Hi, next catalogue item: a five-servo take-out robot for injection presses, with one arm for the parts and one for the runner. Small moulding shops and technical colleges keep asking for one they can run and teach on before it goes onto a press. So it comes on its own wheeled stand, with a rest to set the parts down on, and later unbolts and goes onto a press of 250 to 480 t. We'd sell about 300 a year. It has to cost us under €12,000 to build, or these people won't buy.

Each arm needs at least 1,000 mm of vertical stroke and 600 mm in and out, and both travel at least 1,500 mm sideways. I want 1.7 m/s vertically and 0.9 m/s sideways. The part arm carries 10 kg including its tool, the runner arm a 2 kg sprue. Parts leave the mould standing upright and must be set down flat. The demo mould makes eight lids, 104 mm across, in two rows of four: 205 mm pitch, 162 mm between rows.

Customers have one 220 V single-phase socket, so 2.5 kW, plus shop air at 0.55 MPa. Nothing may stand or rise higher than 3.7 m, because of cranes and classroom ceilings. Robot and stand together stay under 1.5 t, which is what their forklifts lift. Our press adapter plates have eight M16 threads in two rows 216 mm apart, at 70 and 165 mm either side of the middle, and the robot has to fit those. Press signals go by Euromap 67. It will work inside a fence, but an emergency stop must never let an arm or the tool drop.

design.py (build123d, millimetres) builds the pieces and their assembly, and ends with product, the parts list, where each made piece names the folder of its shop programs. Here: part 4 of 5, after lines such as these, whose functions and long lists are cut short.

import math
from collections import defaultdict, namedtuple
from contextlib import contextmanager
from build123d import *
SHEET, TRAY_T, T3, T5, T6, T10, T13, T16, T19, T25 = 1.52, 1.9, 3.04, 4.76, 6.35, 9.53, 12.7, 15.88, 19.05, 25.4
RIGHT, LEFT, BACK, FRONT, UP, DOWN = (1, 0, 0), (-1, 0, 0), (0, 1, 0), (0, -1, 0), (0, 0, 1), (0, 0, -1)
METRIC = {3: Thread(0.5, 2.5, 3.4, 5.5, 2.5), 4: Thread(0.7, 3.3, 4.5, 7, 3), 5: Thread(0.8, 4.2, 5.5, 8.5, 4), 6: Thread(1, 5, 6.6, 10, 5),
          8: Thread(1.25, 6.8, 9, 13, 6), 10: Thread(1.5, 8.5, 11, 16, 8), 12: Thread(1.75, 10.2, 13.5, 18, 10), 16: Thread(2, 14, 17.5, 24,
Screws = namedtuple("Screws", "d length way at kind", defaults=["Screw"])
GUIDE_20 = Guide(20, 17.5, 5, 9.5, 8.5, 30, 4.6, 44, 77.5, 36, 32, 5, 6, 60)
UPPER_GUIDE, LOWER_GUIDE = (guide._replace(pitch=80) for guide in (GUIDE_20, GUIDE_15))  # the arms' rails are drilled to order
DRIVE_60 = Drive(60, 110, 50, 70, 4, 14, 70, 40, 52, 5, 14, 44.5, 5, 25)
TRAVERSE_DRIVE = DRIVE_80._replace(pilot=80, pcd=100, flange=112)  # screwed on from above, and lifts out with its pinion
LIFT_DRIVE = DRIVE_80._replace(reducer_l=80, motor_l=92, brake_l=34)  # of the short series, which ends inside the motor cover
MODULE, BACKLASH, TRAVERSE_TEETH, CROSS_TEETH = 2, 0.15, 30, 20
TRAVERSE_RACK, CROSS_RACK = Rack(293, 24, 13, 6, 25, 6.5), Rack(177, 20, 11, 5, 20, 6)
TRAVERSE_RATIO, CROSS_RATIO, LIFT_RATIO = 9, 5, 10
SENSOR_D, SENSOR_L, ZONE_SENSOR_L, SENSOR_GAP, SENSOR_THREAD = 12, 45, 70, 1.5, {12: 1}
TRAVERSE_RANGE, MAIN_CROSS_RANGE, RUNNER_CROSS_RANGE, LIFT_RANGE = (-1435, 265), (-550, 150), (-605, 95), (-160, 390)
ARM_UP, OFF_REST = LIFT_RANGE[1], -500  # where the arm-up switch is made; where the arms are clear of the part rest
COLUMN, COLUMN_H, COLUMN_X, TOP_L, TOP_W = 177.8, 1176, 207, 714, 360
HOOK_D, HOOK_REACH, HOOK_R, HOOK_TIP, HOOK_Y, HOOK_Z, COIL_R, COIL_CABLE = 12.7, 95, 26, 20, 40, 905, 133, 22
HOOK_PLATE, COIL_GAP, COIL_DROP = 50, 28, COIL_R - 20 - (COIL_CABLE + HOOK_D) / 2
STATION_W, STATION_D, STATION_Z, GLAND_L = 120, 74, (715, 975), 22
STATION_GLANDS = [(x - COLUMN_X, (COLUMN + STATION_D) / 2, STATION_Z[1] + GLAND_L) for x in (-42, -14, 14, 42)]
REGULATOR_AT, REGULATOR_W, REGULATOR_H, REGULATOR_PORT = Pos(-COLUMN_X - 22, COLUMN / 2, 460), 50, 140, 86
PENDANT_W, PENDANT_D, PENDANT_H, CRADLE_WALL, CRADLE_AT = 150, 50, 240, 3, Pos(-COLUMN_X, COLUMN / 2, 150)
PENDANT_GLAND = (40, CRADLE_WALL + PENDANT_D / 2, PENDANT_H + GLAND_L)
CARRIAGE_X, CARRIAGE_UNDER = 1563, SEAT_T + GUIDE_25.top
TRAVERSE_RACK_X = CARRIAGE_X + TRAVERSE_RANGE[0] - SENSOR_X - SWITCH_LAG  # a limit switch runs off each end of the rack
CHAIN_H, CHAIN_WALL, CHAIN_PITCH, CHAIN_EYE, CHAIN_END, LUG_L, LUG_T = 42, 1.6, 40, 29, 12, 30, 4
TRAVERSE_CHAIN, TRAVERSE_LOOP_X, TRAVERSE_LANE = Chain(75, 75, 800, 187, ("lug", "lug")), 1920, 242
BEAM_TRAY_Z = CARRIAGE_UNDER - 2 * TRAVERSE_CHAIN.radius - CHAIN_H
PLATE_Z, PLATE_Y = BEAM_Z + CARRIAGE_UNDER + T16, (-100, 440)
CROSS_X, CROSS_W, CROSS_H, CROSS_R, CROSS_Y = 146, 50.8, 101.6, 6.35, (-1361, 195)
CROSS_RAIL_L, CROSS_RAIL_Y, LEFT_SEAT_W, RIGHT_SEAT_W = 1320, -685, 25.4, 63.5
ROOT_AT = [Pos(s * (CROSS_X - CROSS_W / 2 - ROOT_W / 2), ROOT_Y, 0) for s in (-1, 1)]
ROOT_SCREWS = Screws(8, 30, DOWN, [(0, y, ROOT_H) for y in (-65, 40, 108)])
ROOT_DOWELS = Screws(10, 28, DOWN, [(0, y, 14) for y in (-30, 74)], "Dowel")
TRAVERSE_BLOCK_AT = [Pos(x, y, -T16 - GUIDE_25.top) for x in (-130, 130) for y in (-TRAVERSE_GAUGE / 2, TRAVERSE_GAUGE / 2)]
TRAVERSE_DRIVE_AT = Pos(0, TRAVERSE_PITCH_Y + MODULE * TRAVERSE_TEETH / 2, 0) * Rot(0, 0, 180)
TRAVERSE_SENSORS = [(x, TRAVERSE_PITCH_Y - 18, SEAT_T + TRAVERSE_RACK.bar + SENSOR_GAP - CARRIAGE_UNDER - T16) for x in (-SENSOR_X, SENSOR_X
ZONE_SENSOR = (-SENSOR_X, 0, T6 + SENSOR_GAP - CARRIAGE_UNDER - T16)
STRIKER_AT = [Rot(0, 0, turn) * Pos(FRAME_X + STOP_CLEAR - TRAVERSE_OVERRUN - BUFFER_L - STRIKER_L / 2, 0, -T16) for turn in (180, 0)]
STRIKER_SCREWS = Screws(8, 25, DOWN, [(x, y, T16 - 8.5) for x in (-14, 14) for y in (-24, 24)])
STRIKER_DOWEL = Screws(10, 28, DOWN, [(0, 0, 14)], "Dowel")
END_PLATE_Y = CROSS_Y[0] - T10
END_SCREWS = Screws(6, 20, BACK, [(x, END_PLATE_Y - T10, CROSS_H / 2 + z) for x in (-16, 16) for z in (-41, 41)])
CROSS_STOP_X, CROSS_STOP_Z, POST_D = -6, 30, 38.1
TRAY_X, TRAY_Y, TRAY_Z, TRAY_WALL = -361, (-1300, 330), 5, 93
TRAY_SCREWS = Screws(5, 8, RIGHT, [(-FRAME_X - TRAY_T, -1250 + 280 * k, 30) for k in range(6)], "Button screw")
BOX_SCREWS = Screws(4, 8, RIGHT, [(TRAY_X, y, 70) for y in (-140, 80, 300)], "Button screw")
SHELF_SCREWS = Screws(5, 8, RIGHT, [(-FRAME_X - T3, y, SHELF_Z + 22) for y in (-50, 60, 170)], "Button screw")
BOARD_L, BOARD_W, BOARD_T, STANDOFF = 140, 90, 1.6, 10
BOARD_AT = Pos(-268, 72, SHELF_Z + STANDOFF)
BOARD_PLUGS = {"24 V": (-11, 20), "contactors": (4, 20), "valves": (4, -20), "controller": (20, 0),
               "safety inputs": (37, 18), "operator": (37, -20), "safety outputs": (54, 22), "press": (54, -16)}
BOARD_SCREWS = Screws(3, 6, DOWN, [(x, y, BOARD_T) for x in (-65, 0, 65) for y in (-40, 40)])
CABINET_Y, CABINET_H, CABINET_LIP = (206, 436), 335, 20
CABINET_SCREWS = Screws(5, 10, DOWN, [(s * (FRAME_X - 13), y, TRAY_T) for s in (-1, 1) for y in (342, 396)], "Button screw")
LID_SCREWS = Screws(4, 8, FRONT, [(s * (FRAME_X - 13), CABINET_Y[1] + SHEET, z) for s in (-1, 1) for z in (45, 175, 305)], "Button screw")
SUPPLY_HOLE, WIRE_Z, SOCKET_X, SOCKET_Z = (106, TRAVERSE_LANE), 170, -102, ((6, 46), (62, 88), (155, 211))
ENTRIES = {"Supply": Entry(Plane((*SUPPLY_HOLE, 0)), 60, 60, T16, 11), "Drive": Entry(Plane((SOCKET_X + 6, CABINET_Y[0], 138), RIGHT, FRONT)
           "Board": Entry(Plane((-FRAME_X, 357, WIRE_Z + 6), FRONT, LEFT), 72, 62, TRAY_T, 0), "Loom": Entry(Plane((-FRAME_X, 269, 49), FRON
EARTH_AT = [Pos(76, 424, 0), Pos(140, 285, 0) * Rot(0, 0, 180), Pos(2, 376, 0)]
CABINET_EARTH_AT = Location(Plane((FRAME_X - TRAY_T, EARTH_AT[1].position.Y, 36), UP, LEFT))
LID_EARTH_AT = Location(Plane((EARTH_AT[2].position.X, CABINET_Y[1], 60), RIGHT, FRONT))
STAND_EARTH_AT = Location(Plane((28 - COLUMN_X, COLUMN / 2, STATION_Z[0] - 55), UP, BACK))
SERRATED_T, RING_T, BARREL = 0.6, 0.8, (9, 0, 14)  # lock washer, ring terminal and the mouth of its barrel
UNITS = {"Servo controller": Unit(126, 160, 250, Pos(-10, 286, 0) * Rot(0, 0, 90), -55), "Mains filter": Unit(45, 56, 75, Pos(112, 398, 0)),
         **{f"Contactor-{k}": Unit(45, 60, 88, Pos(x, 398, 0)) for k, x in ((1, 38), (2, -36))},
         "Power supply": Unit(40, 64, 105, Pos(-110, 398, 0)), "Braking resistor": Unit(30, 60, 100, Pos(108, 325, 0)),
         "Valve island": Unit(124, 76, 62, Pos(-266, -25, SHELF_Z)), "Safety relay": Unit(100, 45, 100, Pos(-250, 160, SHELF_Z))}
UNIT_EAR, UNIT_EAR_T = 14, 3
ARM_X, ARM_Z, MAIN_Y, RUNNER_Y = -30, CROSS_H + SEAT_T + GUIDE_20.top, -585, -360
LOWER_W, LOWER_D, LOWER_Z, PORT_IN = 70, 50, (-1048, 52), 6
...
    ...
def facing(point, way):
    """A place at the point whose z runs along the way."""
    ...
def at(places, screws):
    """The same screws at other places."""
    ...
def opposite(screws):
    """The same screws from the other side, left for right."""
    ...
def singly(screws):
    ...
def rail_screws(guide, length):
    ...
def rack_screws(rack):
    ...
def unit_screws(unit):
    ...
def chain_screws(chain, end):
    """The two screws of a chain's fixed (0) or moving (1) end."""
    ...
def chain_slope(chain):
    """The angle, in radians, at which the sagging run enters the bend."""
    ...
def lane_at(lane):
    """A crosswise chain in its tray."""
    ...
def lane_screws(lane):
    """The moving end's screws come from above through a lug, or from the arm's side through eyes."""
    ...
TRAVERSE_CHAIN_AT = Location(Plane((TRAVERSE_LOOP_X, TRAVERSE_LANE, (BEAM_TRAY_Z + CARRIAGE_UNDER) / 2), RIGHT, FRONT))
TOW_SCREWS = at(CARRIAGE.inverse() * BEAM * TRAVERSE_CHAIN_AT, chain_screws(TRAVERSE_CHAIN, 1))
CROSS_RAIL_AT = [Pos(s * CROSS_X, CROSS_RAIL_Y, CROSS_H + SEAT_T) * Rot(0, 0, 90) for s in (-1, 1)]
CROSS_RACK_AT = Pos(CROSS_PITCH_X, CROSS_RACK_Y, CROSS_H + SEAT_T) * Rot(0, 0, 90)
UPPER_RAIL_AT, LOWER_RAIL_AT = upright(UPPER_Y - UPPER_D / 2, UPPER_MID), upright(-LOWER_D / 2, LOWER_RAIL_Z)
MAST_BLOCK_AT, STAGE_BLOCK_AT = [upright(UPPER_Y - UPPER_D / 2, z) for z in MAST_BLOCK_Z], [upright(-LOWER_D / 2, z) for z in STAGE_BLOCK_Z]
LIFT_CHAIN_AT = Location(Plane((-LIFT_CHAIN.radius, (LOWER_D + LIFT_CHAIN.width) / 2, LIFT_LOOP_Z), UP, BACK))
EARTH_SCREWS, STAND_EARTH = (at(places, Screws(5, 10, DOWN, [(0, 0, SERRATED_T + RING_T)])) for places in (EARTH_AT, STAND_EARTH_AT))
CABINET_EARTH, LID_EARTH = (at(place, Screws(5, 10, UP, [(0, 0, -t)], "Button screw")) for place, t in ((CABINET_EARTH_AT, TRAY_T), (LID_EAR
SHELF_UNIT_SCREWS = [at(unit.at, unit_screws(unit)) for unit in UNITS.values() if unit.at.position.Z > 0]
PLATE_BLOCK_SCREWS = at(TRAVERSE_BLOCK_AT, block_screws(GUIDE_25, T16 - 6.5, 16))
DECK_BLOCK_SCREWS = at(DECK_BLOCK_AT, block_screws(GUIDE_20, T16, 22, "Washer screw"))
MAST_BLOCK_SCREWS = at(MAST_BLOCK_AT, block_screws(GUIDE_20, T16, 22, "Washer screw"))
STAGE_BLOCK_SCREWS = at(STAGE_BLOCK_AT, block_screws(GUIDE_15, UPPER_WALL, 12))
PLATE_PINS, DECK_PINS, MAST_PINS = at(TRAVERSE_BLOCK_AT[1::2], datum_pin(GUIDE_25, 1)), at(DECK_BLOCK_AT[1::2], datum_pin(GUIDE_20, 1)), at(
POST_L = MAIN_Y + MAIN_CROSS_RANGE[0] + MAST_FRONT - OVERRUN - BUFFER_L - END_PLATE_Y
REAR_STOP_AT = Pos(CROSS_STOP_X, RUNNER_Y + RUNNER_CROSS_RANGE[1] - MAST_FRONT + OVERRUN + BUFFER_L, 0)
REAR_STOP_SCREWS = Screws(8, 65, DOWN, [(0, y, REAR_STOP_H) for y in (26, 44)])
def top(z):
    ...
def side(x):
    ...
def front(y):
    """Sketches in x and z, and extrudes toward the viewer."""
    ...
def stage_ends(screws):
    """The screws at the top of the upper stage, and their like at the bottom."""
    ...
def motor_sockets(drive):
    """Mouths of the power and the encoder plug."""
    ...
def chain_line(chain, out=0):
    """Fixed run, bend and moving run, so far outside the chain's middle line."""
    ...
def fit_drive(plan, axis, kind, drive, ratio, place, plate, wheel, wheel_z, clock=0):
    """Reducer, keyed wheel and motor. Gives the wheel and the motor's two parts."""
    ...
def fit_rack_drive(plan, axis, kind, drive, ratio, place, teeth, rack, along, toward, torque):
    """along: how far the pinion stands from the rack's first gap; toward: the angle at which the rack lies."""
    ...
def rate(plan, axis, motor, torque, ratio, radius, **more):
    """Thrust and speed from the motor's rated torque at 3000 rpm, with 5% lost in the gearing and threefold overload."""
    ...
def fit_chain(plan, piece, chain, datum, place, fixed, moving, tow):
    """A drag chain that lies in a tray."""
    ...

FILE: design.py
def fit_carriage(plan):
    plan.use("carriage", CARRIAGE)
    plan.joint("traverse", "slide", "frame", "carriage", (0, 0, -T16), RIGHT, TRAVERSE_RANGE, after={"main lift": ARM_UP})  # over the part rest and the brace
    plan.put_all("Traverse block", TRAVERSE_BLOCK_AT, RIGHT, 980)
    with plan.bench("traverse carriage"):
        plate = plan.put("Carriage plate")
        plan.put_all("Striker", STRIKER_AT, DOWN)
        plan.put("Lock plate", CARRIAGE_LOCK_AT, FRONT)
        for pins in (at(STRIKER_AT, STRIKER_DOWEL), PLATE_PINS):
            plan.dowel(pins, [plate])
        plan.screw(at(STRIKER_AT, STRIKER_SCREWS), at(CARRIAGE_LOCK_AT, LOCK_SCREWS))
        fit_rack_drive(plan, "traverse", "Traverse", TRAVERSE_DRIVE, TRAVERSE_RATIO, TRAVERSE_DRIVE_AT, TRAVERSE_TEETH, "Traverse rack-1", CARRIAGE_X - TRAVERSE_RACK_X, 90, 2.39)
    plan.screw(PLATE_BLOCK_SCREWS)
    plan.put_all("Proximity switch", [Pos(p) for p in TRAVERSE_SENSORS])
    plan.put("Zone switch", Pos(ZONE_SENSOR))
    plan.put_all("Sensor nut", [Pos(x, y, 0) for x, y, _ in (*TRAVERSE_SENSORS, ZONE_SENSOR)])
    plan.put("Rear stop", REAR_STOP_AT)
    plan.screw(at(REAR_STOP_AT, REAR_STOP_SCREWS))
    plan.put("Buffer", REAR_STOP_AT * facing((0, 0, CROSS_STOP_Z), FRONT), FRONT)
    for name, s, root in zip(("Left", "Right"), (-1, 1), ROOT_AT):
        with plan.bench(f"{name.lower()} crosswise beam"):
            beam = plan.put(f"{name} tube", Pos(s * CROSS_X, 0))
            plan.put(f"{name} seat", weld=[beam])
            plan.put("Root bar", root, (-s, 0, 0), weld=[beam])
            plan.put("Tube flange", Pos(s * CROSS_X, 0), FRONT, weld=[beam])
        plan.dowel(at(root, ROOT_DOWELS), [plate])
        plan.screw(at(root, ROOT_SCREWS))
    plan.put_all("Cross rail", CROSS_RAIL_AT)
    plan.put("Cross rack", CROSS_RACK_AT)
    plan.screw(at(CROSS_RAIL_AT, rail_screws(GUIDE_20, CROSS_RAIL_L)), at(CROSS_RACK_AT, rack_screws(CROSS_RACK)))
    for arm in (RUNNER, MAIN):
        plan.use(arm.saddle, arm.datum, arm.hand)
        plan.put_all("Cross block", DECK_BLOCK_AT, (0, -arm.hand, 0), 1250)
    plan.use("carriage", CARRIAGE)
    with plan.bench("end plate", FRONT, 130):
        end, post = plan.put("End plate"), facing((CROSS_STOP_X, END_PLATE_Y, CROSS_STOP_Z), BACK)
        plan.put("Buffer post", post, BACK, weld=[end])
    plan.screw(at([Pos(-CROSS_X, 0), Pos(CROSS_X, 0)], END_SCREWS))
    plan.put("Buffer", post * Pos(0, 0, POST_L), BACK)
    plan.put("Chain tray", Pos(), LEFT)
    plan.screw(TRAY_SCREWS)
    fit_chain(plan, "Traverse chain", TRAVERSE_CHAIN, BEAM, TRAVERSE_CHAIN_AT, "frame", "carriage", TOW_SCREWS)


def fit_controls(plan):
    plan.use("carriage", CARRIAGE)
    with plan.bench("valve shelf"):
        shelf = plan.put("Valve shelf")
        for screws in SHELF_UNIT_SCREWS:
            plan.clinch(screws, UNIT_EAR_T + T3, shelf)
    plan.earth(*EARTH_AT)
    plan.screw(SHELF_SCREWS, EARTH_SCREWS)
    for name, unit in UNITS.items():
        plan.put(name.partition("-")[0], unit.at, UP, 260)
        plan.screw(at(unit.at, unit_screws(unit)))
    plan.put_all("Standoff", [BOARD_AT * Pos(x, y, -STANDOFF) for x, y, _ in BOARD_SCREWS.at])
    plan.put("Relay board", BOARD_AT)
    plan.screw(at(BOARD_AT, BOARD_SCREWS))
    with plan.bench("cabinet", UP, 300):
        plan.clinch(LID_SCREWS, SHEET + TRAY_T, plan.put("Cabinet"))
        plan.screw(CABINET_EARTH)
        plan.earth(CABINET_EARTH_AT)
        plan.behind("Lock nut M5", CABINET_EARTH, TRAY_T + SERRATED_T + RING_T)
    plan.screw(CABINET_SCREWS, travel=CABINET_H + 20)
    for name, entry in ENTRIES.items():
        plan.put(f"{name} grommet", Pos(), entry.plane.z_dir, entry.wall + 6)
    with plan.bench("cabinet lid", UP, CABINET_H):
        plan.put("Cabinet lid")
        plan.screw(LID_EARTH)
        plan.earth(LID_EARTH_AT)
        plan.behind("Lock nut M5", LID_EARTH, SHEET + SERRATED_T + RING_T)
    with plan.bench("valve box", UP, 340):
        hood = plan.put("Valve hood")
        plan.clinch(BOX_SCREWS, 2 * TRAY_T, plan.put("Outer box side", Pos(), LEFT, weld=[hood]))
        plan.put("Inner box side", Pos(), RIGHT, weld=[hood])
        plan.put("Edge protector", Pos(), DOWN, 15, clamp=[hood])
    plan.screw(LID_SCREWS, BOX_SCREWS)


class Arm:
    """One of the two arms: its bodies, and its datums with the upper stage raised by lift. They share the rails: room is where the other must stand for the full stroke."""

    def __init__(self, name, y, hand, lift, lane, stroke, room):
        self.name, self.y, self.hand, self.lift, self.lane, self.stroke, self.room = name, y, hand, lift, lane, stroke, room
        self.saddle, self.upper, self.lower = (f"{name} {link}" for link in ("saddle", "upper stage", "lower stage"))
        self.datum = CARRIAGE * Pos(ARM_X, y, ARM_Z)
        self.upper_datum, self.lower_datum = self.datum * Pos(0, 0, lift), self.datum * Pos(0, 0, 2 * lift)
        self.head_datum = self.lower_datum * Pos(0, 0, LOWER_Z[0])
        self.chain = LIFT_CHAIN._replace(fixed=LIFT_CHAIN.fixed + lift, moving=LIFT_CHAIN.moving - lift)


MAIN = Arm("main", MAIN_Y, 1, 0, MAIN_LANE, MAIN_CROSS_RANGE, {"runner cross": RUNNER_CROSS_RANGE[1]})
RUNNER = Arm("runner", RUNNER_Y, -1, ARM_UP, RUNNER_LANE, RUNNER_CROSS_RANGE, {"main cross": MAIN_CROSS_RANGE[0]})


def fit_idler(plan, name, idler, point, way):
    place, carrier = facing(point, way), plan.body
    seat = place * Pos(0, 0, idler.pin - idler.bearing.w)
    plan.put(f"{idler.name} post", place, way, 20)
    with plan.bench(name, way, 40):
        roller, = plan.step([plan.copy(f"{idler.name} idler", place, body=name)])
        outer, _ = plan.step([plan.copy(f"{idler.name} bearing outer ring", seat, body=name), plan.copy(f"{idler.name} bearing inner ring", seat)], -Vector(way))
        clip, = plan.step([plan.copy(f"{idler.name} circlip", seat * Pos(0, 0, -(CLIP_T + CLIP_GROOVE_W) / 2), body=name)], -Vector(way))
    plan.screw(at(place, Screws(idler.bearing.bore, idler.screw, DOWN, [(0, 0, idler.pin)])))
    plan.joins += [[outer, roller, "press"], [clip, roller, "snap"]]
    plan.joint(name, "hinge", carrier, name, seat.position, RIGHT)


def fit_arm(plan, arm):
    name, title = arm.name, arm.name.title()
    ends = list(zip(("top", "bottom"), reversed(UPPER_Z), (UP, DOWN)))

    def at_end(k, across_x=None):
        """A piece at the top of the upper stage, or turned over at its bottom."""
        turn = Pos(0, 2 * UPPER_Y) * Rot(180, 0, 0) if across_x is None else Pos(2 * across_x, 0) * Rot(0, 180, 0)
        return Pos(0, 0, UPPER_Z[0]) * turn if k else Pos(0, 0, UPPER_Z[1])

    plan.use(arm.upper, arm.upper_datum, arm.hand)
    with plan.bench(f"{name} arm", UP, 1500):
        plan.put("Upper stage", symmetry=Plane.YZ)
        plan.put("Upper rail", UPPER_RAIL_AT, FRONT)
        plan.put_all("Stage block", STAGE_BLOCK_AT, BACK)
        plan.screw(at(UPPER_RAIL_AT, rail_screws(UPPER_GUIDE, ARM_RAIL_L)), STAGE_BLOCK_SCREWS)
        plan.use(arm.saddle, arm.datum, arm.hand)
        plan.put_all("Mast block", MAST_BLOCK_AT, UP, 600)
        plan.use(arm.lower, arm.lower_datum, arm.hand)
        with plan.bench(f"{name} lower stage", DOWN, 1100):
            plan.put("Lower stage", symmetry=Plane.YZ)
            plan.put_all("Stage grommet", [facing((0, LOWER_D / 2, z), BACK) for z in TUBE_HOLE_Z], BACK)
            plan.put("Lower rail", LOWER_RAIL_AT, FRONT)
            plan.screw(at(LOWER_RAIL_AT, rail_screws(LOWER_GUIDE, ARM_RAIL_L)))
        plan.use(arm.upper, arm.upper_datum, arm.hand)
        for k, (end, z, way) in enumerate(ends):
            with plan.bench(f"{name} {end} cap", way, 150):
                plan.put("Idler hanger", at_end(k), symmetry=front(UPPER_Y))
                fit_idler(plan, f"{name} {end} loop idler", LOOP_IDLER, (HANGER_X, UPPER_Y, z - way[2] * LOOP_END), RIGHT)
                with plan.bench(f"{name} {end} cap plate", way, 40):
                    plan.put("Stage cap", Pos(0, 0, z - k * T13), way, symmetry=top(T13 / 2))
                    plan.screw(stage_ends(JACK_SCREWS)[k])
                plan.put("Belt anchor", at_end(k, BELT_X), RIGHT, symmetry=side(BELT_X))
                plan.screw(stage_ends(HANGER_SCREWS)[k], stage_ends(ANCHOR_SCREWS)[k])
            plan.screw(stage_ends(STAGE_CAP_SCREWS)[k])
        plan.put("Doubling belt", Pos(LOOP_X, UPPER_Y, UPPER_MID), "wound")
        plan.use(arm.lower, arm.lower_datum, arm.hand)
        plan.put("Stage driver", Pos(), LEFT, symmetry=top(STAGE_CLAMP_Z))
        plan.put("Loop clamp", Pos(LOOP_X, UPPER_Y + LOOP_BACK, STAGE_CLAMP_Z), FRONT, 12, symmetry=Plane.XY)
        plan.screw(DRIVER_SCREWS, STAGE_CLAMP_SCREWS)

        plan.use(arm.saddle, arm.datum, arm.hand)
        stroke = [end - arm.lift for end in LIFT_RANGE]
        plan.joint(f"{name} cross", "slide", "carriage", arm.saddle, (0, 0, 0), BACK, arm.stroke, after=arm.room)
        plan.joint(f"{name} lift", "slide", arm.saddle, arm.upper, (0, MAST_Y, 0), UP, stroke, after={"traverse": OFF_REST})  # clear of the part rest
        plan.joint(f"{name} telescope", "slide", arm.upper, arm.lower, (0, -LOWER_D / 2, STAGE_BLOCK_Z[1] + arm.lift), UP, stroke)
        with plan.bench(f"{name} saddle", FRONT, 300):
            plate = plan.put("Motor plate", symmetry=side(CHEEK_X + T13 / 2))
            _, motor = fit_drive(plan, f"{name} lift", "Lift", LIFT_DRIVE, LIFT_RATIO, LIFT_DRIVE_AT, T13, "Lift pulley", 0)
            for point, end in zip(BACK_IDLERS, ("bottom", "top")):
                fit_idler(plan, f"{name} {end} back idler", BACK_IDLER, point, LEFT)
            deck = plan.put("Arm deck", Pos(), DOWN, 120, symmetry=top(T16 / 2))
            mast = plan.put("Mast", Pos(), UP, 350, symmetry=front(MAST_Y - T16 / 2))
            for pins, holder in ((MAST_DOWELS, deck), (CHEEK_DOWELS, plate), (MAST_PINS, mast), (DECK_PINS, deck)):
                plan.dowel(pins, [holder])
            plan.screw(CHEEK_FOOT_SCREWS, MAST_SCREWS, CHEEK_FRONT_SCREWS)
            plan.put("Lock plate", SADDLE_LOCK_AT, RIGHT, symmetry=Plane.YZ)
            plan.screw(at(SADDLE_LOCK_AT, LOCK_SCREWS))
            plan.put("Saddle stop", SADDLE_STOP_AT, symmetry=Plane.YZ)
            plan.screw(at(SADDLE_STOP_AT, SADDLE_STOP_SCREWS))
            if arm is MAIN:
                plan.put("Gap switch", SADDLE_STOP_AT * facing(GAP_SENSOR, FRONT), BACK)
                plan.put("Sensor nut", SADDLE_STOP_AT * facing((GAP_SENSOR[0], 0, GAP_SENSOR[2]), BACK), BACK)
                plan.put("Buffer", SADDLE_STOP_AT * facing(SADDLE_BUFFER, BACK), BACK)
            along = arm.y + arm.hand * CROSS_DRIVE_AT.position.Y - CROSS_RACK_Y
            fit_rack_drive(plan, f"{name} cross", "Cross", DRIVE_60, CROSS_RATIO, CROSS_DRIVE_AT, CROSS_TEETH, "Cross rack-1", along, 0, 1.27)
            plan.put("Proximity switch", Pos(CROSS_SENSOR))
            plan.put("Sensor nut", Pos(*CROSS_SENSOR[:2], T16), UP, 25)
            plan.put("Proximity switch", facing(LIFT_SENSOR, FRONT), FRONT)
            plan.put("Sensor nut", facing((LIFT_SENSOR[0], MAST_FRONT, LIFT_SENSOR[2]), FRONT), FRONT)
        plan.screw(MAST_BLOCK_SCREWS)
        plan.put("Loop anchor", Pos(), UP, 60, symmetry=top(MAST_CLAMP_Z))
        plan.put("Loop clamp", Pos(LOOP_X, UPPER_Y - LOOP_BACK, MAST_CLAMP_Z) * Rot(0, 0, 180), BACK, 12, symmetry=Plane.XY)
        plan.screw(MAST_CLAMP_SCREWS)
        plan.put("Lift belt wrap", Pos(), "threaded", symmetry=side(BELT_X))
        radius = PULLEY_TEETH * BELT_PITCH / (2 * math.pi)
        rate(plan, f"{name} lift", motor, 2.39, LIFT_RATIO, radius, brake=True)
        plan.couples += [{"follows": f"{name} lift output", "drive": f"{name} lift", "ratio": arm.hand * math.degrees(1 / radius), "cable": True},
                         {"follows": f"{name} telescope", "drive": f"{name} lift", "ratio": 1, "cable": True}]
        plan.use(arm.upper, arm.upper_datum, arm.hand)
        plan.put("Lift belt", at_end(0), "threaded", symmetry=side(BELT_X))
        for k in (0, 1):
            plan.put("Belt clamp", at_end(k, BELT_X), [(0, -5, 0), (6, 0, 0), (0, -40, 0)], symmetry=side(BELT_X))
            plan.screw(stage_ends(CLAMP_SCREWS)[k])
            plan.put("Buffer", at_end(k, BELT_X) * facing(LIFT_BUFFER, DOWN), (DOWN, UP)[k], 15)
        plan.use(arm.saddle, arm.datum, arm.hand)
        plan.put_all("Stop lug", LUG_AT, BACK)
        plan.dowel(at(LUG_AT, LUG_DOWEL), [plate])
        plan.screw(at(LUG_AT, LUG_SCREWS))
    plan.screw(DECK_BLOCK_SCREWS)
    for stay in STAY_AT:
        plan.put("Cover stay", stay, symmetry=Plane.YZ)
        plan.screw(at(stay, STAY_FOOT_SCREWS))
    plan.put("Motor cover", Pos(), RIGHT, 280, symmetry=front(sum(ARM_DECK_Y) / 2))
    plan.screw(*COVER_SCREWS, *[at(stay, STAY_SCREW) for stay in STAY_AT])
    plan.use(arm.saddle, arm.datum)
    plan.put(f"{title} bracket")
    plan.screw(BRACKET_SCREWS)
    plan.use(arm.saddle, arm.upper_datum, arm.hand)
    plan.slings.append([plan.put(f"{title} lift chain", LIFT_CHAIN_AT, BACK, 20, symmetry=Plane.XY), arm.saddle, arm.lower])
    for end, body in enumerate((arm.saddle, arm.lower)):  # low heads: they face the other arm's when the buffer between the arms is squeezed
        plan.body = body
        plan.screw(at(LIFT_CHAIN_AT, chain_screws(arm.chain, end)._replace(kind="Button screw")))
    plan.use(arm.lower, arm.head_datum, arm.hand)
    plan.put("Head plate", Pos(), DOWN, symmetry=Plane.YZ)
    plan.screw(HEAD_SCREWS, travel=40)
    fit_chain(plan, f"{title} cross chain", arm.lane.chain, CARRIAGE, lane_at(arm.lane), "carriage", arm.saddle, lane_screws(arm.lane))


def fit_ducts(plan):
    main = [("Duct grommet", BACK, TUBE_HOLE_Z[1]), ("Duct grommet", BACK, DUCT_AIR_Z), ("Lead grommet", FRONT, DUCT_LEAD_Z), ("Lead grommet", RIGHT, DUCT_PLUG_LEAD_Z)]
    for arm, duct, grommets, travel in ((RUNNER, "Runner duct", [("Duct grommet", FRONT, TUBE_HOLE_Z[1])], 1100), (MAIN, "Tube duct", main, 250)):
        plan.use(arm.lower, arm.lower_datum)
        plan.put_all("Duct spacer", [facing((LOWER_W / 2, y, z), RIGHT) for _, y, z in DUCT_SCREWS.at], RIGHT, 20)
        with plan.bench(f"{arm.name} duct", DOWN, travel):
            plan.put(duct)
            if arm is MAIN:
                plan.put("Wrist socket", WRIST_SOCKET_AT, [(-21, 0, 0), (0, 0, -110)])
                plan.put("Sensor nut", WRIST_SOCKET_AT, RIGHT, 25)
            for grommet, way, z in grommets:
                plan.put(grommet, facing(Vector(DUCT_X, 0, z) + Vector(way) * (DUCT / 2), way), way)
        plan.screw(*singly(DUCT_SCREWS), travel=60)
    plan.put("Wrist plug", WRIST_SOCKET_AT, RIGHT, 20)


def fit_wrist(plan):
    def pin(y, z):
        name = plan.put("Wrist pin", facing((0, y, z), RIGHT), LEFT, 90)
        for s in (-1, 1):
            plan.put("E clip", Location(Plane((s * (WRIST_IN + T10 + 0.17), y, z), BACK, (s, 0, 0))), FRONT, 20, snap=[name])

    pivot, hang, crank = (0, PIVOT_Y, PIVOT_Z), (0, 0, HANG_Z), (0, PIVOT_Y + CRANK, PIVOT_Z + CRANK)
    plan.use(MAIN.lower, MAIN.head_datum)
    plan.joint("flip", "hinge", MAIN.lower, "tool", pivot, LEFT, (0, 90), after={"main lift": ARM_UP})
    plan.joint("cylinder swing", "hinge", MAIN.lower, "flip cylinder", hang, RIGHT)
    plan.joint("cylinder stroke", "slide", "flip cylinder", "flip rod", crank, DOWN, (0, 2 * CRANK))
    plan.loops.append({"between": ["flip rod", "tool"], "at": plan.point(crank), "axis": RIGHT})
    with plan.bench("wrist", DOWN):
        plan.put("Wrist bridge")
        plan.put("Wrist cheek", Pos(), RIGHT)
        plan.put("Wrist cheek", Pos(-2 * WRIST_IN - T10, 0), LEFT)
        plan.screw(BRIDGE_SCREWS, opposite(BRIDGE_SCREWS))
        with plan.bench("flip head", DOWN, 220):
            plan.body = "tool"
            plate, ears = plan.put("Flip plate"), []
            plan.dowel(TOOL_DOWELS, [plate])
            for s in (-1, 1):
                ears.append(plan.put("Flip ear", Pos(s * (EAR_X + T16 / 2), 0)))
                plan.screw(at(Pos(s * (EAR_X + T16 / 2), 0), EAR_SCREWS))
                plan.put("Flanged bush", facing((s * (EAR_X + T16), PIVOT_Y, PIVOT_Z), (s, 0, 0)), (s, 0, 0), press=ears[-1:])
            with plan.bench("wrist cylinder"):
                plan.body = "flip cylinder"
                cylinder = plan.step([plan.copy("Flip cylinder"), plan.copy("Flip rod", body="flip rod")])
                hanger = plan.put("Cylinder hanger")
                plan.screw(CYLINDER_SCREWS)
                for s in (-1, 1):
                    plan.put("Flanged bush", facing((s * (EAR_X + T16), 0, HANG_Z), (s, 0, 0)), (s, 0, 0), press=[hanger])
                plan.body = "flip rod"  # the rod end's thread centres the stroke, and its nut locks it
                plan.put("Thin nut M10", facing((0, 0, ROD_Z), DOWN), DOWN)
                plan.put("Rod end", Pos(crank), DOWN)
            plan.body = "tool"
            plan.dowel(CRANK_PIN, ears)
        plan.body = MAIN.lower
        pin(*pivot[1:])
        pin(*hang[1:])
        for (end, place), angle, out in zip(DAMPER_AT.items(), (0, 90), (0, DAMPER_STROKE)):
            name, way = f"{end} damper", heading(place, UP)
            plan.put("Damper block", place, LEFT)
            plan.screw(at(place, DAMPER_SCREWS))
            absorber, plunger = plan.step([plan.copy("Shock absorber", place), plan.copy("Absorber plunger", place * Pos(0, 0, -out), body=name)], way)
            plan.put("Absorber nut", place * Pos(0, 0, DAMPER_SEAT + DAMPER_BLOCK[2]), way, 30)
            plan.joint(name, "slide", MAIN.lower, name, place.position, plan.way(-way), (-out, DAMPER_STROKE - out))
            plan.followers.append({"joint": name, "between": [plunger, plate], "toward": 1})
            plan.stops.append({"joint": "flip", "at": angle, "between": [plate, absorber]})
    plan.screw(WRIST_SCREWS)
    # 50 bore less the rod, at 0.55 MPa, on the crank's least lever of 38; at 0.6 MPa for the peak. Upright, the full bore holds with 41 N m;
    # tool and full load at the cups ask 14.5 N m at rest and 29 when lifting at 1 g. Each swing brings a shock absorber 3 J, and the cylinder 9 more.
    plan.drives.append({"joint": "flip", "by": cylinder, "rated": 36.8, "peak": 40.2, "speed": 150})
    plan.tools.append({"on": plate, "at": plan.point((0, 0, TOOL_Z)), "payload_kg": 10})


def fit_tool(plan):
    plan.use("tool", MAIN.head_datum)
    rows = [Pos(x, 0) for x in (-CUP_X, CUP_X)]
    cups = [row * Pos(0, y) for row in rows for y in CUP_Y]
    with plan.bench("vacuum tool", DOWN, 20):
        plan.put("Tool cross bar")
        plan.put_all("Tool long bar", rows, DOWN)
        plan.screw(at(rows, BAR_SCREWS))
        stems = plan.put_all("Cup stem", cups, DOWN, 40)
        plan.put_all("Thin nut M8", [cup * Pos(0, 0, TOOL_Z - BAR_H) for cup in cups])
        for kind, y in zip(("Elbow", "Tee", "Cross", "Elbow"), CUP_Y):
            plan.put_all(f"{kind} fitting", [row * Pos(0, y, TEE_Z) * Rot(0, 0, 180 * (y > 0)) for row in rows])
        for cup, stem in zip(cups, stems):
            plan.put("Suction cup", cup * Pos(0, 0, CUP_Z), DOWN, press=[stem])
    plan.screw(TOOL_SCREWS)
    for piece, row in zip(("Open lid", "Closed lid"), rows):
        plan.put_all(piece, [row * Pos(0, y, CUP_Z) for y in CUP_Y], DOWN, 20)

    plan.use(RUNNER.lower, RUNNER.head_datum, RUNNER.hand)
    plan.put("Gripper mount", Pos(), DOWN, symmetry=Plane.YZ)
    plan.screw(WRIST_SCREWS)
    plan.use(RUNNER.lower, RUNNER.head_datum * Rot(0, 0, 180))
    gripper = plan.step([plan.copy("Sprue gripper"), plan.copy("Gripper jaw", body="jaw")], DOWN)
    plan.screw(GRIPPER_SCREWS)
    plan.joint("grip", "hinge", RUNNER.lower, "jaw", JAW_PIVOT, BACK, (0, JAW_OPEN))
    # 32 bore at 0.55 MPa on a lever of 20, less a tenth: 125 N at the tips, which hold 50 N at a friction of 0.2 before the teeth bite
    plan.drives.append({"joint": "grip", "by": gripper, "rated": 8, "peak": 8.7, "speed": 200})
    plan.tools.append({"on": gripper[0], "at": plan.point((0, 0, GRIPPER_Z - GRIPPER_H - JAW_L)), "payload_kg": 2})


# ---------------------------------------------------------------- cables and tubes
def beside(way, offset):
    """The same way, shifted across by an offset that turns with it."""
    legs, offset, shifted = [(b.at - a.at).normalized() for a, b in zip(way, way[1:])], Vector(offset), []
    for corner, a, b in zip(way, legs[:1] + legs, legs + legs[-1:]):
        inward = offset.dot(b) / (1 + a.dot(b))
        shifted.append(Corner(corner.body, corner.at + offset - a * inward, corner.radius and corner.radius - inward))
        offset -= (a + b) * inward
    return shifted


def spiral(x, y, r, z, pitch, turns):
    return [(x + r * s, y + r * t, z + pitch * k / 4, r) for k, (s, t) in enumerate([(1, 1), (-1, 1), (-1, -1), (1, -1)] * turns)]


def chain_bend(plan, chain, place, fixed, moving, across=0):
    r, slope = chain.radius, chain_slope(chain)
    bends = [(fixed, r, -r, r), (moving, r, r * math.tan(math.pi / 4 - slope / 2), r)]
    if chain.sag:
        arc = chain_line(chain)[-1].radius
        bends.append((moving, arc * math.tan(slope / 2) - chain.moving, r + chain.sag, arc))
    return [Corner(body, plan.point(spot(place, (x, y, across))), radius) for body, x, y, radius in bends]


def terminal(name, x=0, y=0, below=0):
    """A point on the top of a unit."""
    return tuple(spot(UNITS[name].at, (x, y, UNITS[name].h - below)))

def to_board(plug, y, z):
    """Over the relay board and down onto one of its plugs."""
    u, v, w = spot(BOARD_AT, (*BOARD_PLUGS[plug], BOARD_T))
    return (u, y, z), (u, v, z), (u, v, w)


def wire_station(plan):
    plan.use("frame", STAND)
    (mains, v, _), (pendant, _, _), _, (air, _, _) = STATION_GLANDS
    inlet, coil = STATION_Z[0] - GLAND_L, Vector(-COLUMN_X - COLUMN / 2 - COIL_GAP, HOOK_Y + COIL_R, HOOK_Z - COIL_DROP)
    plan.lay(MAINS, plan.via((mains, v, inlet), (mains, v, inlet - 70, 43), (coil.X, coil.Y, inlet - 70, 43), coil))
    port = spot(REGULATOR_AT, (REGULATOR_W / 2, STATION_D / 2, REGULATOR_PORT))
    plan.lay(AIR_HOSE, plan.via(port, (air, v, port.Z), (air, v, inlet)))
    x, y, z = spot(CRADLE_AT, PENDANT_GLAND)
    r = (x - pendant) / 2  # the pendant's spiral lead reaches outside the fence; most of its turns are left out
    turns = spiral(x - r, y + 95, r, z + 70, 16, 10)[3:-2]
    plan.lay(PENDANT_CABLE, plan.via((x, y, z), (x, y, turns[0][2]), *turns[1:], (pendant, v, turns[-1][2] + 10), (pendant, v, inlet)))
    u, v, w = spot(STAND_EARTH_AT, BARREL)
    plan.lay(EARTH_WIRE, plan.via((u, v + 12, STATION_Z[0]), (u, v + 12, w), (u, v, w)))


def lay_supply(plan):
    """Operator's signals, press signals, mains and air: up behind the stand, along the beam's tray and through the traverse chain."""
    y, level, (x, _) = TRAVERSE_LANE, BEAM_TRAY_Z + CHAIN_H / 2, SUPPLY_HOLE
    floor, upper, height, cross = BEAM_TRAY_Z + MAINS.d / 2, -T16 - CHAIN_H / 2, ENTRIES["Board"].plane.origin.Z, 360
    plan.use("frame", STAND)
    glands = [plan.via((u, v, w), (u, v, w + 35)) for u, v, w in STATION_GLANDS]
    plan.use("frame", BEAM)
    way = plan.via((-276, y, -630), (-228, y, level, 85), (0, y, level), (150, y, floor), (930, y, floor), (1060, y, level))
    way += chain_bend(plan, TRAVERSE_CHAIN, TRAVERSE_CHAIN_AT, "frame", "carriage")
    plan.use("carriage", CARRIAGE)
    way += plan.via((x, y, upper, 48), (x, y, height, 60), (x, cross, height))
    operator, press, mains, air = [gland + beside(way, (0, offset, 0)) for gland, offset in zip(glands, (-20, -8, 6, 20))]
    plan.lay(SIGNAL_CABLE, operator, plan.via(*to_board("operator", cross, operator[-1].at.Z - PLATE_Z)))
    plan.lay(PRESS_CABLE, press, plan.via(*to_board("press", cross, press[-1].at.Z - PLATE_Z)))
    u, v, w = terminal("Mains filter", 8, 21, 12)
    plan.lay(MAINS, mains, plan.via((u, v, WIRE_Z), (u, v, w)))
    (u, v, w), z = terminal("Valve island", -50), air[-1].at.Z - PLATE_Z
    plan.lay(AIR_HOSE, air, plan.via((u, cross, z), (u, v, z), (u, v, w)))


def wire_cabinet(plan):
    def link(lead, a, b, z):
        plan.lay(lead, plan.via(a, (*a[:2], z), (*b[:2], z), b))

    plan.use("carriage", CARRIAGE)
    controller, resistor, island = (UNITS[name] for name in ("Servo controller", "Braking resistor", "Valve island"))
    (right, back, _), near = spot(controller.at, (controller.l / 2, -controller.w / 2, 0)), controller.at.position.Y - controller.l / 2 + 2
    link(PANEL_WIRE, terminal("Mains filter", -8), terminal("Contactor-1", 12), 115)
    link(PANEL_WIRE, terminal("Contactor-1", -12), terminal("Contactor-2", 12), 115)
    link(CONTROL_CABLE, terminal("Contactor-1", -12, -20, 12), terminal("Contactor-2", 0, -20, 12), 130)
    link(PANEL_WIRE, terminal("Mains filter", -12, 22, 12), terminal("Power supply", 0, 22, 12), 125)
    incoming, *bonds = [tuple(spot(place, BARREL)) for place in EARTH_AT]
    link(EARTH_WIRE, terminal("Mains filter", -17, -21, 12), incoming, 86)
    for start, place in zip(bonds, (CABINET_EARTH_AT, LID_EARTH_AT)):
        end = spot(place, BARREL)
        plan.lay(EARTH_WIRE, plan.via(start, (*start[:2], end.Z), end))
    x, y, z = terminal("Contactor-2", 12, -22, 12)
    plan.lay(PANEL_WIRE, plan.via((x, y, z), (x, y, 110), (x, back, 110)))
    x, y, z = spot(resistor.at, (-resistor.l / 2, 0, 50))
    plan.lay(PANEL_WIRE, plan.via((right, y, z), (x, y, z)))
    for plug, (x, y, z) in (("24 V", terminal("Power supply", 0, -15)), ("contactors", terminal("Contactor-2", -12, -26, 12))):
        plan.lay(CONTROL_CABLE, plan.via((x, y, z), (x, y, WIRE_Z), *to_board(plug, y, WIRE_Z)))
    plan.lay(SIGNAL_CABLE, plan.via((SOCKET_X, 335, WIRE_Z), *to_board("controller", 335, WIRE_Z)))
    _, y, z = terminal("Safety relay", 0, -UNITS["Safety relay"].w / 2, 25)
    for plug in ("safety inputs", "safety outputs"):
        plan.lay(SIGNAL_CABLE, plan.via(*to_board(plug, y, z)))
    _, y, z = terminal("Valve island")
    over, *down = to_board("valves", y, z + 30)
    plan.lay(CONTROL_CABLE, plan.via((*over[:2], z), over, *down))
    x, y, z = spot(island.at, (island.l / 2, 0, 15))
    plan.lay(CONTROL_CABLE, plan.via((SOCKET_X, 300, z), (x, 300, z), (x, 240, z), (x + 22, 190, z), (x + 22, y, z), (x, y, z)))
    for lead, socket in zip((MOTOR_CABLE, ENCODER_CABLE), motor_sockets(TRAVERSE_DRIVE)):
        x, y, z = spot(TRAVERSE_DRIVE_AT, socket)
        plan.lay(lead, plan.via((SOCKET_X + 6, near, z), (SOCKET_X + 6, y, z), (x, y, z)))
    for (x, y, z), length, level in zip((*TRAVERSE_SENSORS, ZONE_SENSOR), (SENSOR_L, SENSOR_L, ZONE_SENSOR_L), (66, 75, 84)):
        plan.lay(SENSOR_CABLE, plan.via((SOCKET_X + 6, near, level), (SOCKET_X + 6, y, level), (x, y, level), (x, y, z + length)))


def reeve_belts(plan, arm):
    """The steel cords of the two belts. Those of the lift belt pass round the pulley, but are drawn to end on it"""
    y, r, idler = BELT_Y - BELT_T / 2, PULLEY_R + BELT_T / 2, IDLER_R + BELT_T / 2
    for z, s in zip(UPPER_Z, (-1, 1)):
        plan.use(arm.upper, arm.upper_datum, arm.hand)
        loop = LOOP_ROOT + LOOP_CORD
        clamp, turn = plan.via((BELT_X, y, z - s * CLAMP_L / 2)), plan.via(*[(LOOP_X, UPPER_Y + t * loop, z + s * (loop - LOOP_END), loop) for t in (-1, 1)])
        plan.use(arm.saddle, arm.datum, arm.hand)
        back, anchor = plan.via((BELT_X, y, PULLEY_Z + s * r, idler)), plan.via((LOOP_X, UPPER_Y - loop, MAST_CLAMP_Z))
        plan.body = f"{arm.name} lift output"
        plan.lay(BELT_CORD, clamp, back, plan.via((BELT_X, PULLEY_Y, PULLEY_Z + s * r)))
        plan.use(arm.lower, arm.lower_datum, arm.hand)
        plan.lay(BELT_CORD, anchor, turn, plan.via((LOOP_X, UPPER_Y + loop, STAGE_CLAMP_Z)))


def wire_saddle(plan, arm):
    """From the controller, under the valve shelf, through the crosswise chain and round the mast into the motor cover."""
    def strand(across, up):
        """One cable of the loom, by its place where the loom passes the mast."""
        return beside(way, (0, across * arm.hand, -up))[:-2] + beside(way[-3:], (across, 0, up))[1:]

    x, y, lower, front_y = arm.lane.x + arm.hand * LOOM_X, 260 - 15 * arm.hand, TRAY_Z + CHAIN_H / 2, MAST_FRONT - 20
    plan.use("carriage", CARRIAGE)
    way = plan.via((SOCKET_X, y, lower), (x, y, lower, 40)) + chain_bend(plan, arm.lane.chain, lane_at(arm.lane), "carriage", arm.saddle, -arm.hand * LOOM_X)
    plan.use(arm.saddle, arm.datum, arm.hand)
    if arm is MAIN:
        way += plan.via((x - ARM_X, -50, LOOM_Z, 28), (LOOM_SIDE, -50, LOOM_Z, 28))
    else:
        way += plan.via(*[(*corner, SLACK_R) for corner in ((x - ARM_X, 84, LOOM_Z), *SLACK_LOOP, (LOOM_SIDE, -55, LOOM_Z))])
    way += plan.via((LOOM_SIDE, front_y, LOOM_Z, 28), (-60, front_y, LOOM_Z))
    for k, (lead, cross, lift) in enumerate(zip((MOTOR_CABLE, ENCODER_CABLE), motor_sockets(DRIVE_60), motor_sockets(LIFT_DRIVE))):
        shift, (u, v, w) = (k + 0.5) * LOOM_PITCH, spot(CROSS_DRIVE_AT, cross)
        riser = u + 38 - 12 * k
        plan.lay(lead, strand(0, shift), plan.via((riser, front_y, LOOM_Z + shift), (riser, front_y, w), (riser, v, w), (u, v, w)))
        u, v, w = spot(LIFT_DRIVE_AT, lift)
        plan.lay(lead, strand(0, -shift), plan.via((u - 55, front_y, LOOM_Z - shift), (u, front_y, w), (u, v, w)))
    (u, v, w), y, z = CROSS_SENSOR, front_y + 8, LOOM_Z + 4
    plan.lay(SENSOR_CABLE, strand(8, 4), plan.via((u, y, z), (u, v, z), (u, v, w + SENSOR_L)))
    (u, v, w), edge = LIFT_SENSOR, ARM_DECK_Y[0] - 8
    plan.lay(SENSOR_CABLE, strand(8, -4), plan.via((u, y, z - 8), (u, y, 50), (u, edge, 28), (u, edge, w), (u, v - SENSOR_L, w)))
    if arm is MAIN:
        (u, v, w), branch = spot(SADDLE_STOP_AT, GAP_SENSOR), beside(way, (0, 8, GAP_DROP))[:-3]
        plan.lay(SENSOR_CABLE, branch, plan.via((u, branch[-1].at.Y - arm.y, w), (u, v - SENSOR_L, w)))


def tool_way(plan, arm):
    """From the valve island through the crosswise and the upright chain, down to the holes in the lower stage's back."""
    x, (_, y, z), r = arm.lane.x - arm.hand * LOOM_X, terminal("Valve island", 0, -UNITS["Valve island"].w / 2, 32), LOOM_R
    leg, lane = -2 * LIFT_CHAIN.radius, LIFT_CHAIN_AT.position.Y
    plan.use("carriage", CARRIAGE)
    way = plan.via((x, y, z), (x, y - 40, z, r), (x, y - 40, TRAY_Z + CHAIN_H / 2, r))
    way += chain_bend(plan, arm.lane.chain, lane_at(arm.lane), "carriage", arm.saddle, arm.hand * LOOM_X)
    plan.use(arm.saddle, arm.datum, arm.hand)
    way += plan.via(*([(x - ARM_X, -45, LOOM_Z), (leg, 8, LOOM_Z)] if arm is MAIN else [(x - ARM_X, lane, LOOM_Z, r)]), (leg, lane, LOOM_Z, r))
    plan.use(arm.saddle, arm.upper_datum, arm.hand)
    way += chain_bend(plan, LIFT_CHAIN, LIFT_CHAIN_AT, arm.saddle, arm.lower)
    plan.use(arm.lower, arm.lower_datum, arm.hand)
    return way + plan.via((0, lane, TUBE_HOLE_Z[1], r))


def down_inside(plan, x, outlet):
    """In at the upper hole of the lower stage or of its duct, and out at the back again."""
    return plan.via((x, 0, TUBE_HOLE_Z[1], LOOM_R), (x, 0, outlet, LOOM_R), (x, 35, outlet))


def pipe_product_arm(plan):
    way, h = tool_way(plan, MAIN), LOOM_PITCH / 2
    across = way + plan.via((DUCT_X, LIFT_CHAIN_AT.position.Y, TUBE_HOLE_Z[1], LOOM_R))
    stage, duct = way + down_inside(plan, 0, TUBE_HOLE_Z[0]), across + down_inside(plan, DUCT_X, DUCT_AIR_Z)
    outlet, air, lead = (z - LOWER_Z[0] for z in (TUBE_HOLE_Z[0], DUCT_AIR_Z, DUCT_LEAD_Z))
    for s, (x, y, z) in zip((-1, 1), CYLINDER_PORTS):
        plan.use(MAIN.lower, MAIN.head_datum)
        hose = beside(stage, (h, 0, s * h)) + plan.via((-h, 70, outlet + s * h), *spiral(-55, 85, 22, 20 + s * h, -30, 7))
        tube = beside(duct, (-h, 0, s * h)) + plan.via((DUCT_X + s * h, 75 + s * h, air - h), (x, 75 + s * h, z))
        plan.body = "flip cylinder"
        plan.lay(AIR_TUBE, tube, plan.via((x, y, z)))
        plan.body = "tool"  # one vacuum circuit to each row of cups
        plan.lay(VACUUM_TUBE, hose, plan.via((-33, 120, -205 + s * h), (s * CUP_X, CUP_Y[2], -230), (s * CUP_X, CUP_Y[2], TEE_Z + 4)))
        for a, b in zip(CUP_Y, CUP_Y[1:]):
            plan.lay(VACUUM_TUBE, plan.via((s * CUP_X, a + 4, TEE_Z), (s * CUP_X, b - 4, TEE_Z)))
    plan.body = MAIN.lower  # to the wrist's plug; from its socket a spiral cable runs to the cylinder's reed switches
    gland, tail = (spot(Pos(0, 0, -LOWER_Z[0]) * WRIST_SOCKET_AT, point) for point in (PLUG_GLAND, (0, 0, -SOCKET_TAIL)))
    plan.lay(SENSOR_CABLE, duct[:-2], plan.via(*[(x, 0, DUCT_PLUG_LEAD_Z - LOWER_Z[0]) for x in (DUCT_X, gland.X)], gland))
    coil = [(x, -y, z, 3 * SENSOR_CABLE.d) for x, y, z, _ in spiral(DUCT_X - 6, 33, 13.5, lead + 4, 23, 8)]
    cable = plan.via(tail, (DUCT_X - 6, 0, tail.Z), (DUCT_X, 0, lead + 24), (DUCT_X, 0, lead), *coil[:-3], (9, -50, -66), (9, -50, -100))
    plan.body = "flip cylinder"
    plan.lay(SENSOR_CABLE, cable, plan.via((9, 4 - CYLINDER / 2, -100)))


def pipe_runner_arm(plan):
    start, h, (x, _, z) = tool_way(plan, RUNNER), LOOM_PITCH / 2, GRIP_SWITCH
    way = start + down_inside(plan, 0, TUBE_HOLE_Z[0])
    duct = start + plan.via(*[(DUCT_X, y, TUBE_HOLE_Z[1], LOOM_R) for y in (LIFT_CHAIN_AT.position.Y, 0)], (DUCT_X, 0, RUNNER_DUCT_Z[0]))
    plan.use(RUNNER.lower, RUNNER.head_datum, RUNNER.hand)
    plan.lay(SENSOR_CABLE, beside(duct, (0, 0, -h)), plan.via((DUCT_X, 0, z), (-x, 0, z)))
    for s, (x, y, z) in zip((-1, 1), GRIPPER_PORTS):
        plan.lay(AIR_TUBE, beside(way, (s * h, 0, 0)), plan.via((x, 65 + s * h, TUBE_HOLE_Z[0] - LOWER_Z[0] + s * h), (x, 65 + s * h, z), (x, y, z)))


# ---------------------------------------------------------------- parts list
WHITE, CREAM, DARK, ALU, BLACK = "#dde3e8 paint", "#dcd8c4 paint", "#30343f paint", "aluminium", "black anodised"
S235, DC01, C45, AL6061, AL6063 = "mild steel S235", "steel DC01", "steel C45", "aluminium 6061-T6", "aluminium 6063-T6"
MADE = [
    (S235, CREAM, "Long skirt, Short skirt, Cross member, Left deck, Right deck, Castor pad, Jack pad, Stand base, Column, Stand top, Foot gusset, Head gusset, Brace, Brace foot, Hook plate, Cable hook"),
    (S235, WHITE, "Support foot, Support side, Support back, Support belly, Support nose, Support rib, Lifting sleeve, Traverse beam, Stop pad, Zone cam, Traverse stop"),
    (S235, WHITE, "Front seat, Outer front seat, Rear seat, Outer rear seat"),
    (S235, WHITE, "Left tube, Right tube, Left seat, Right seat, Root bar, Tube flange, End plate, Buffer post, Cover stay"),
    (DC01, WHITE, "Beam cap, Beam tray, Chain tray, Valve hood, Outer box side, Inner box side, Valve shelf, Cabinet, Cabinet lid, Motor cover"),
    (S235, DARK, "Main bracket, Runner bracket, Lock plate"),
    (C45, "blackened steel", "Traverse pinion, Cross pinion, Wrist pin, Back post, Loop post"),
    (AL6061, ALU, "Carriage plate, Rear stop, Arm deck, Mast, Motor plate, Stop lug, Belt anchor, Idler hanger, Back idler, Loop idler, Loop anchor, Stage driver"),
    (AL6061, ALU, "Loop clamp, Striker, Saddle stop, Head plate, Wrist cheek, Wrist bridge, Damper block, Cylinder hanger, Gripper mount, Rest top"),
    (AL6061, BLACK, "Stage cap, Belt clamp, Flip ear, Flip plate"),
    (AL6063, ALU, "Upper stage, Lower stage, Tube duct, Runner duct, Tool cross bar, Tool long bar, Rest foot, Rest post"),
    ("FR4", "green", "Relay board"),
]


def bought(name, material, finish, grams, threads=(), **more):
    return {"bought": name, "material": material, "finish": finish, "grams": grams, **({"threads": threads} if threads else {}), **more}


def threads(d, points, way, depth, male=False, pitch=None):
    return [{"male": male, "d": d, "pitch": pitch or METRIC[d].pitch, "from": Vector(p), "to": Vector(p) + Vector(way) * depth} for p in points]
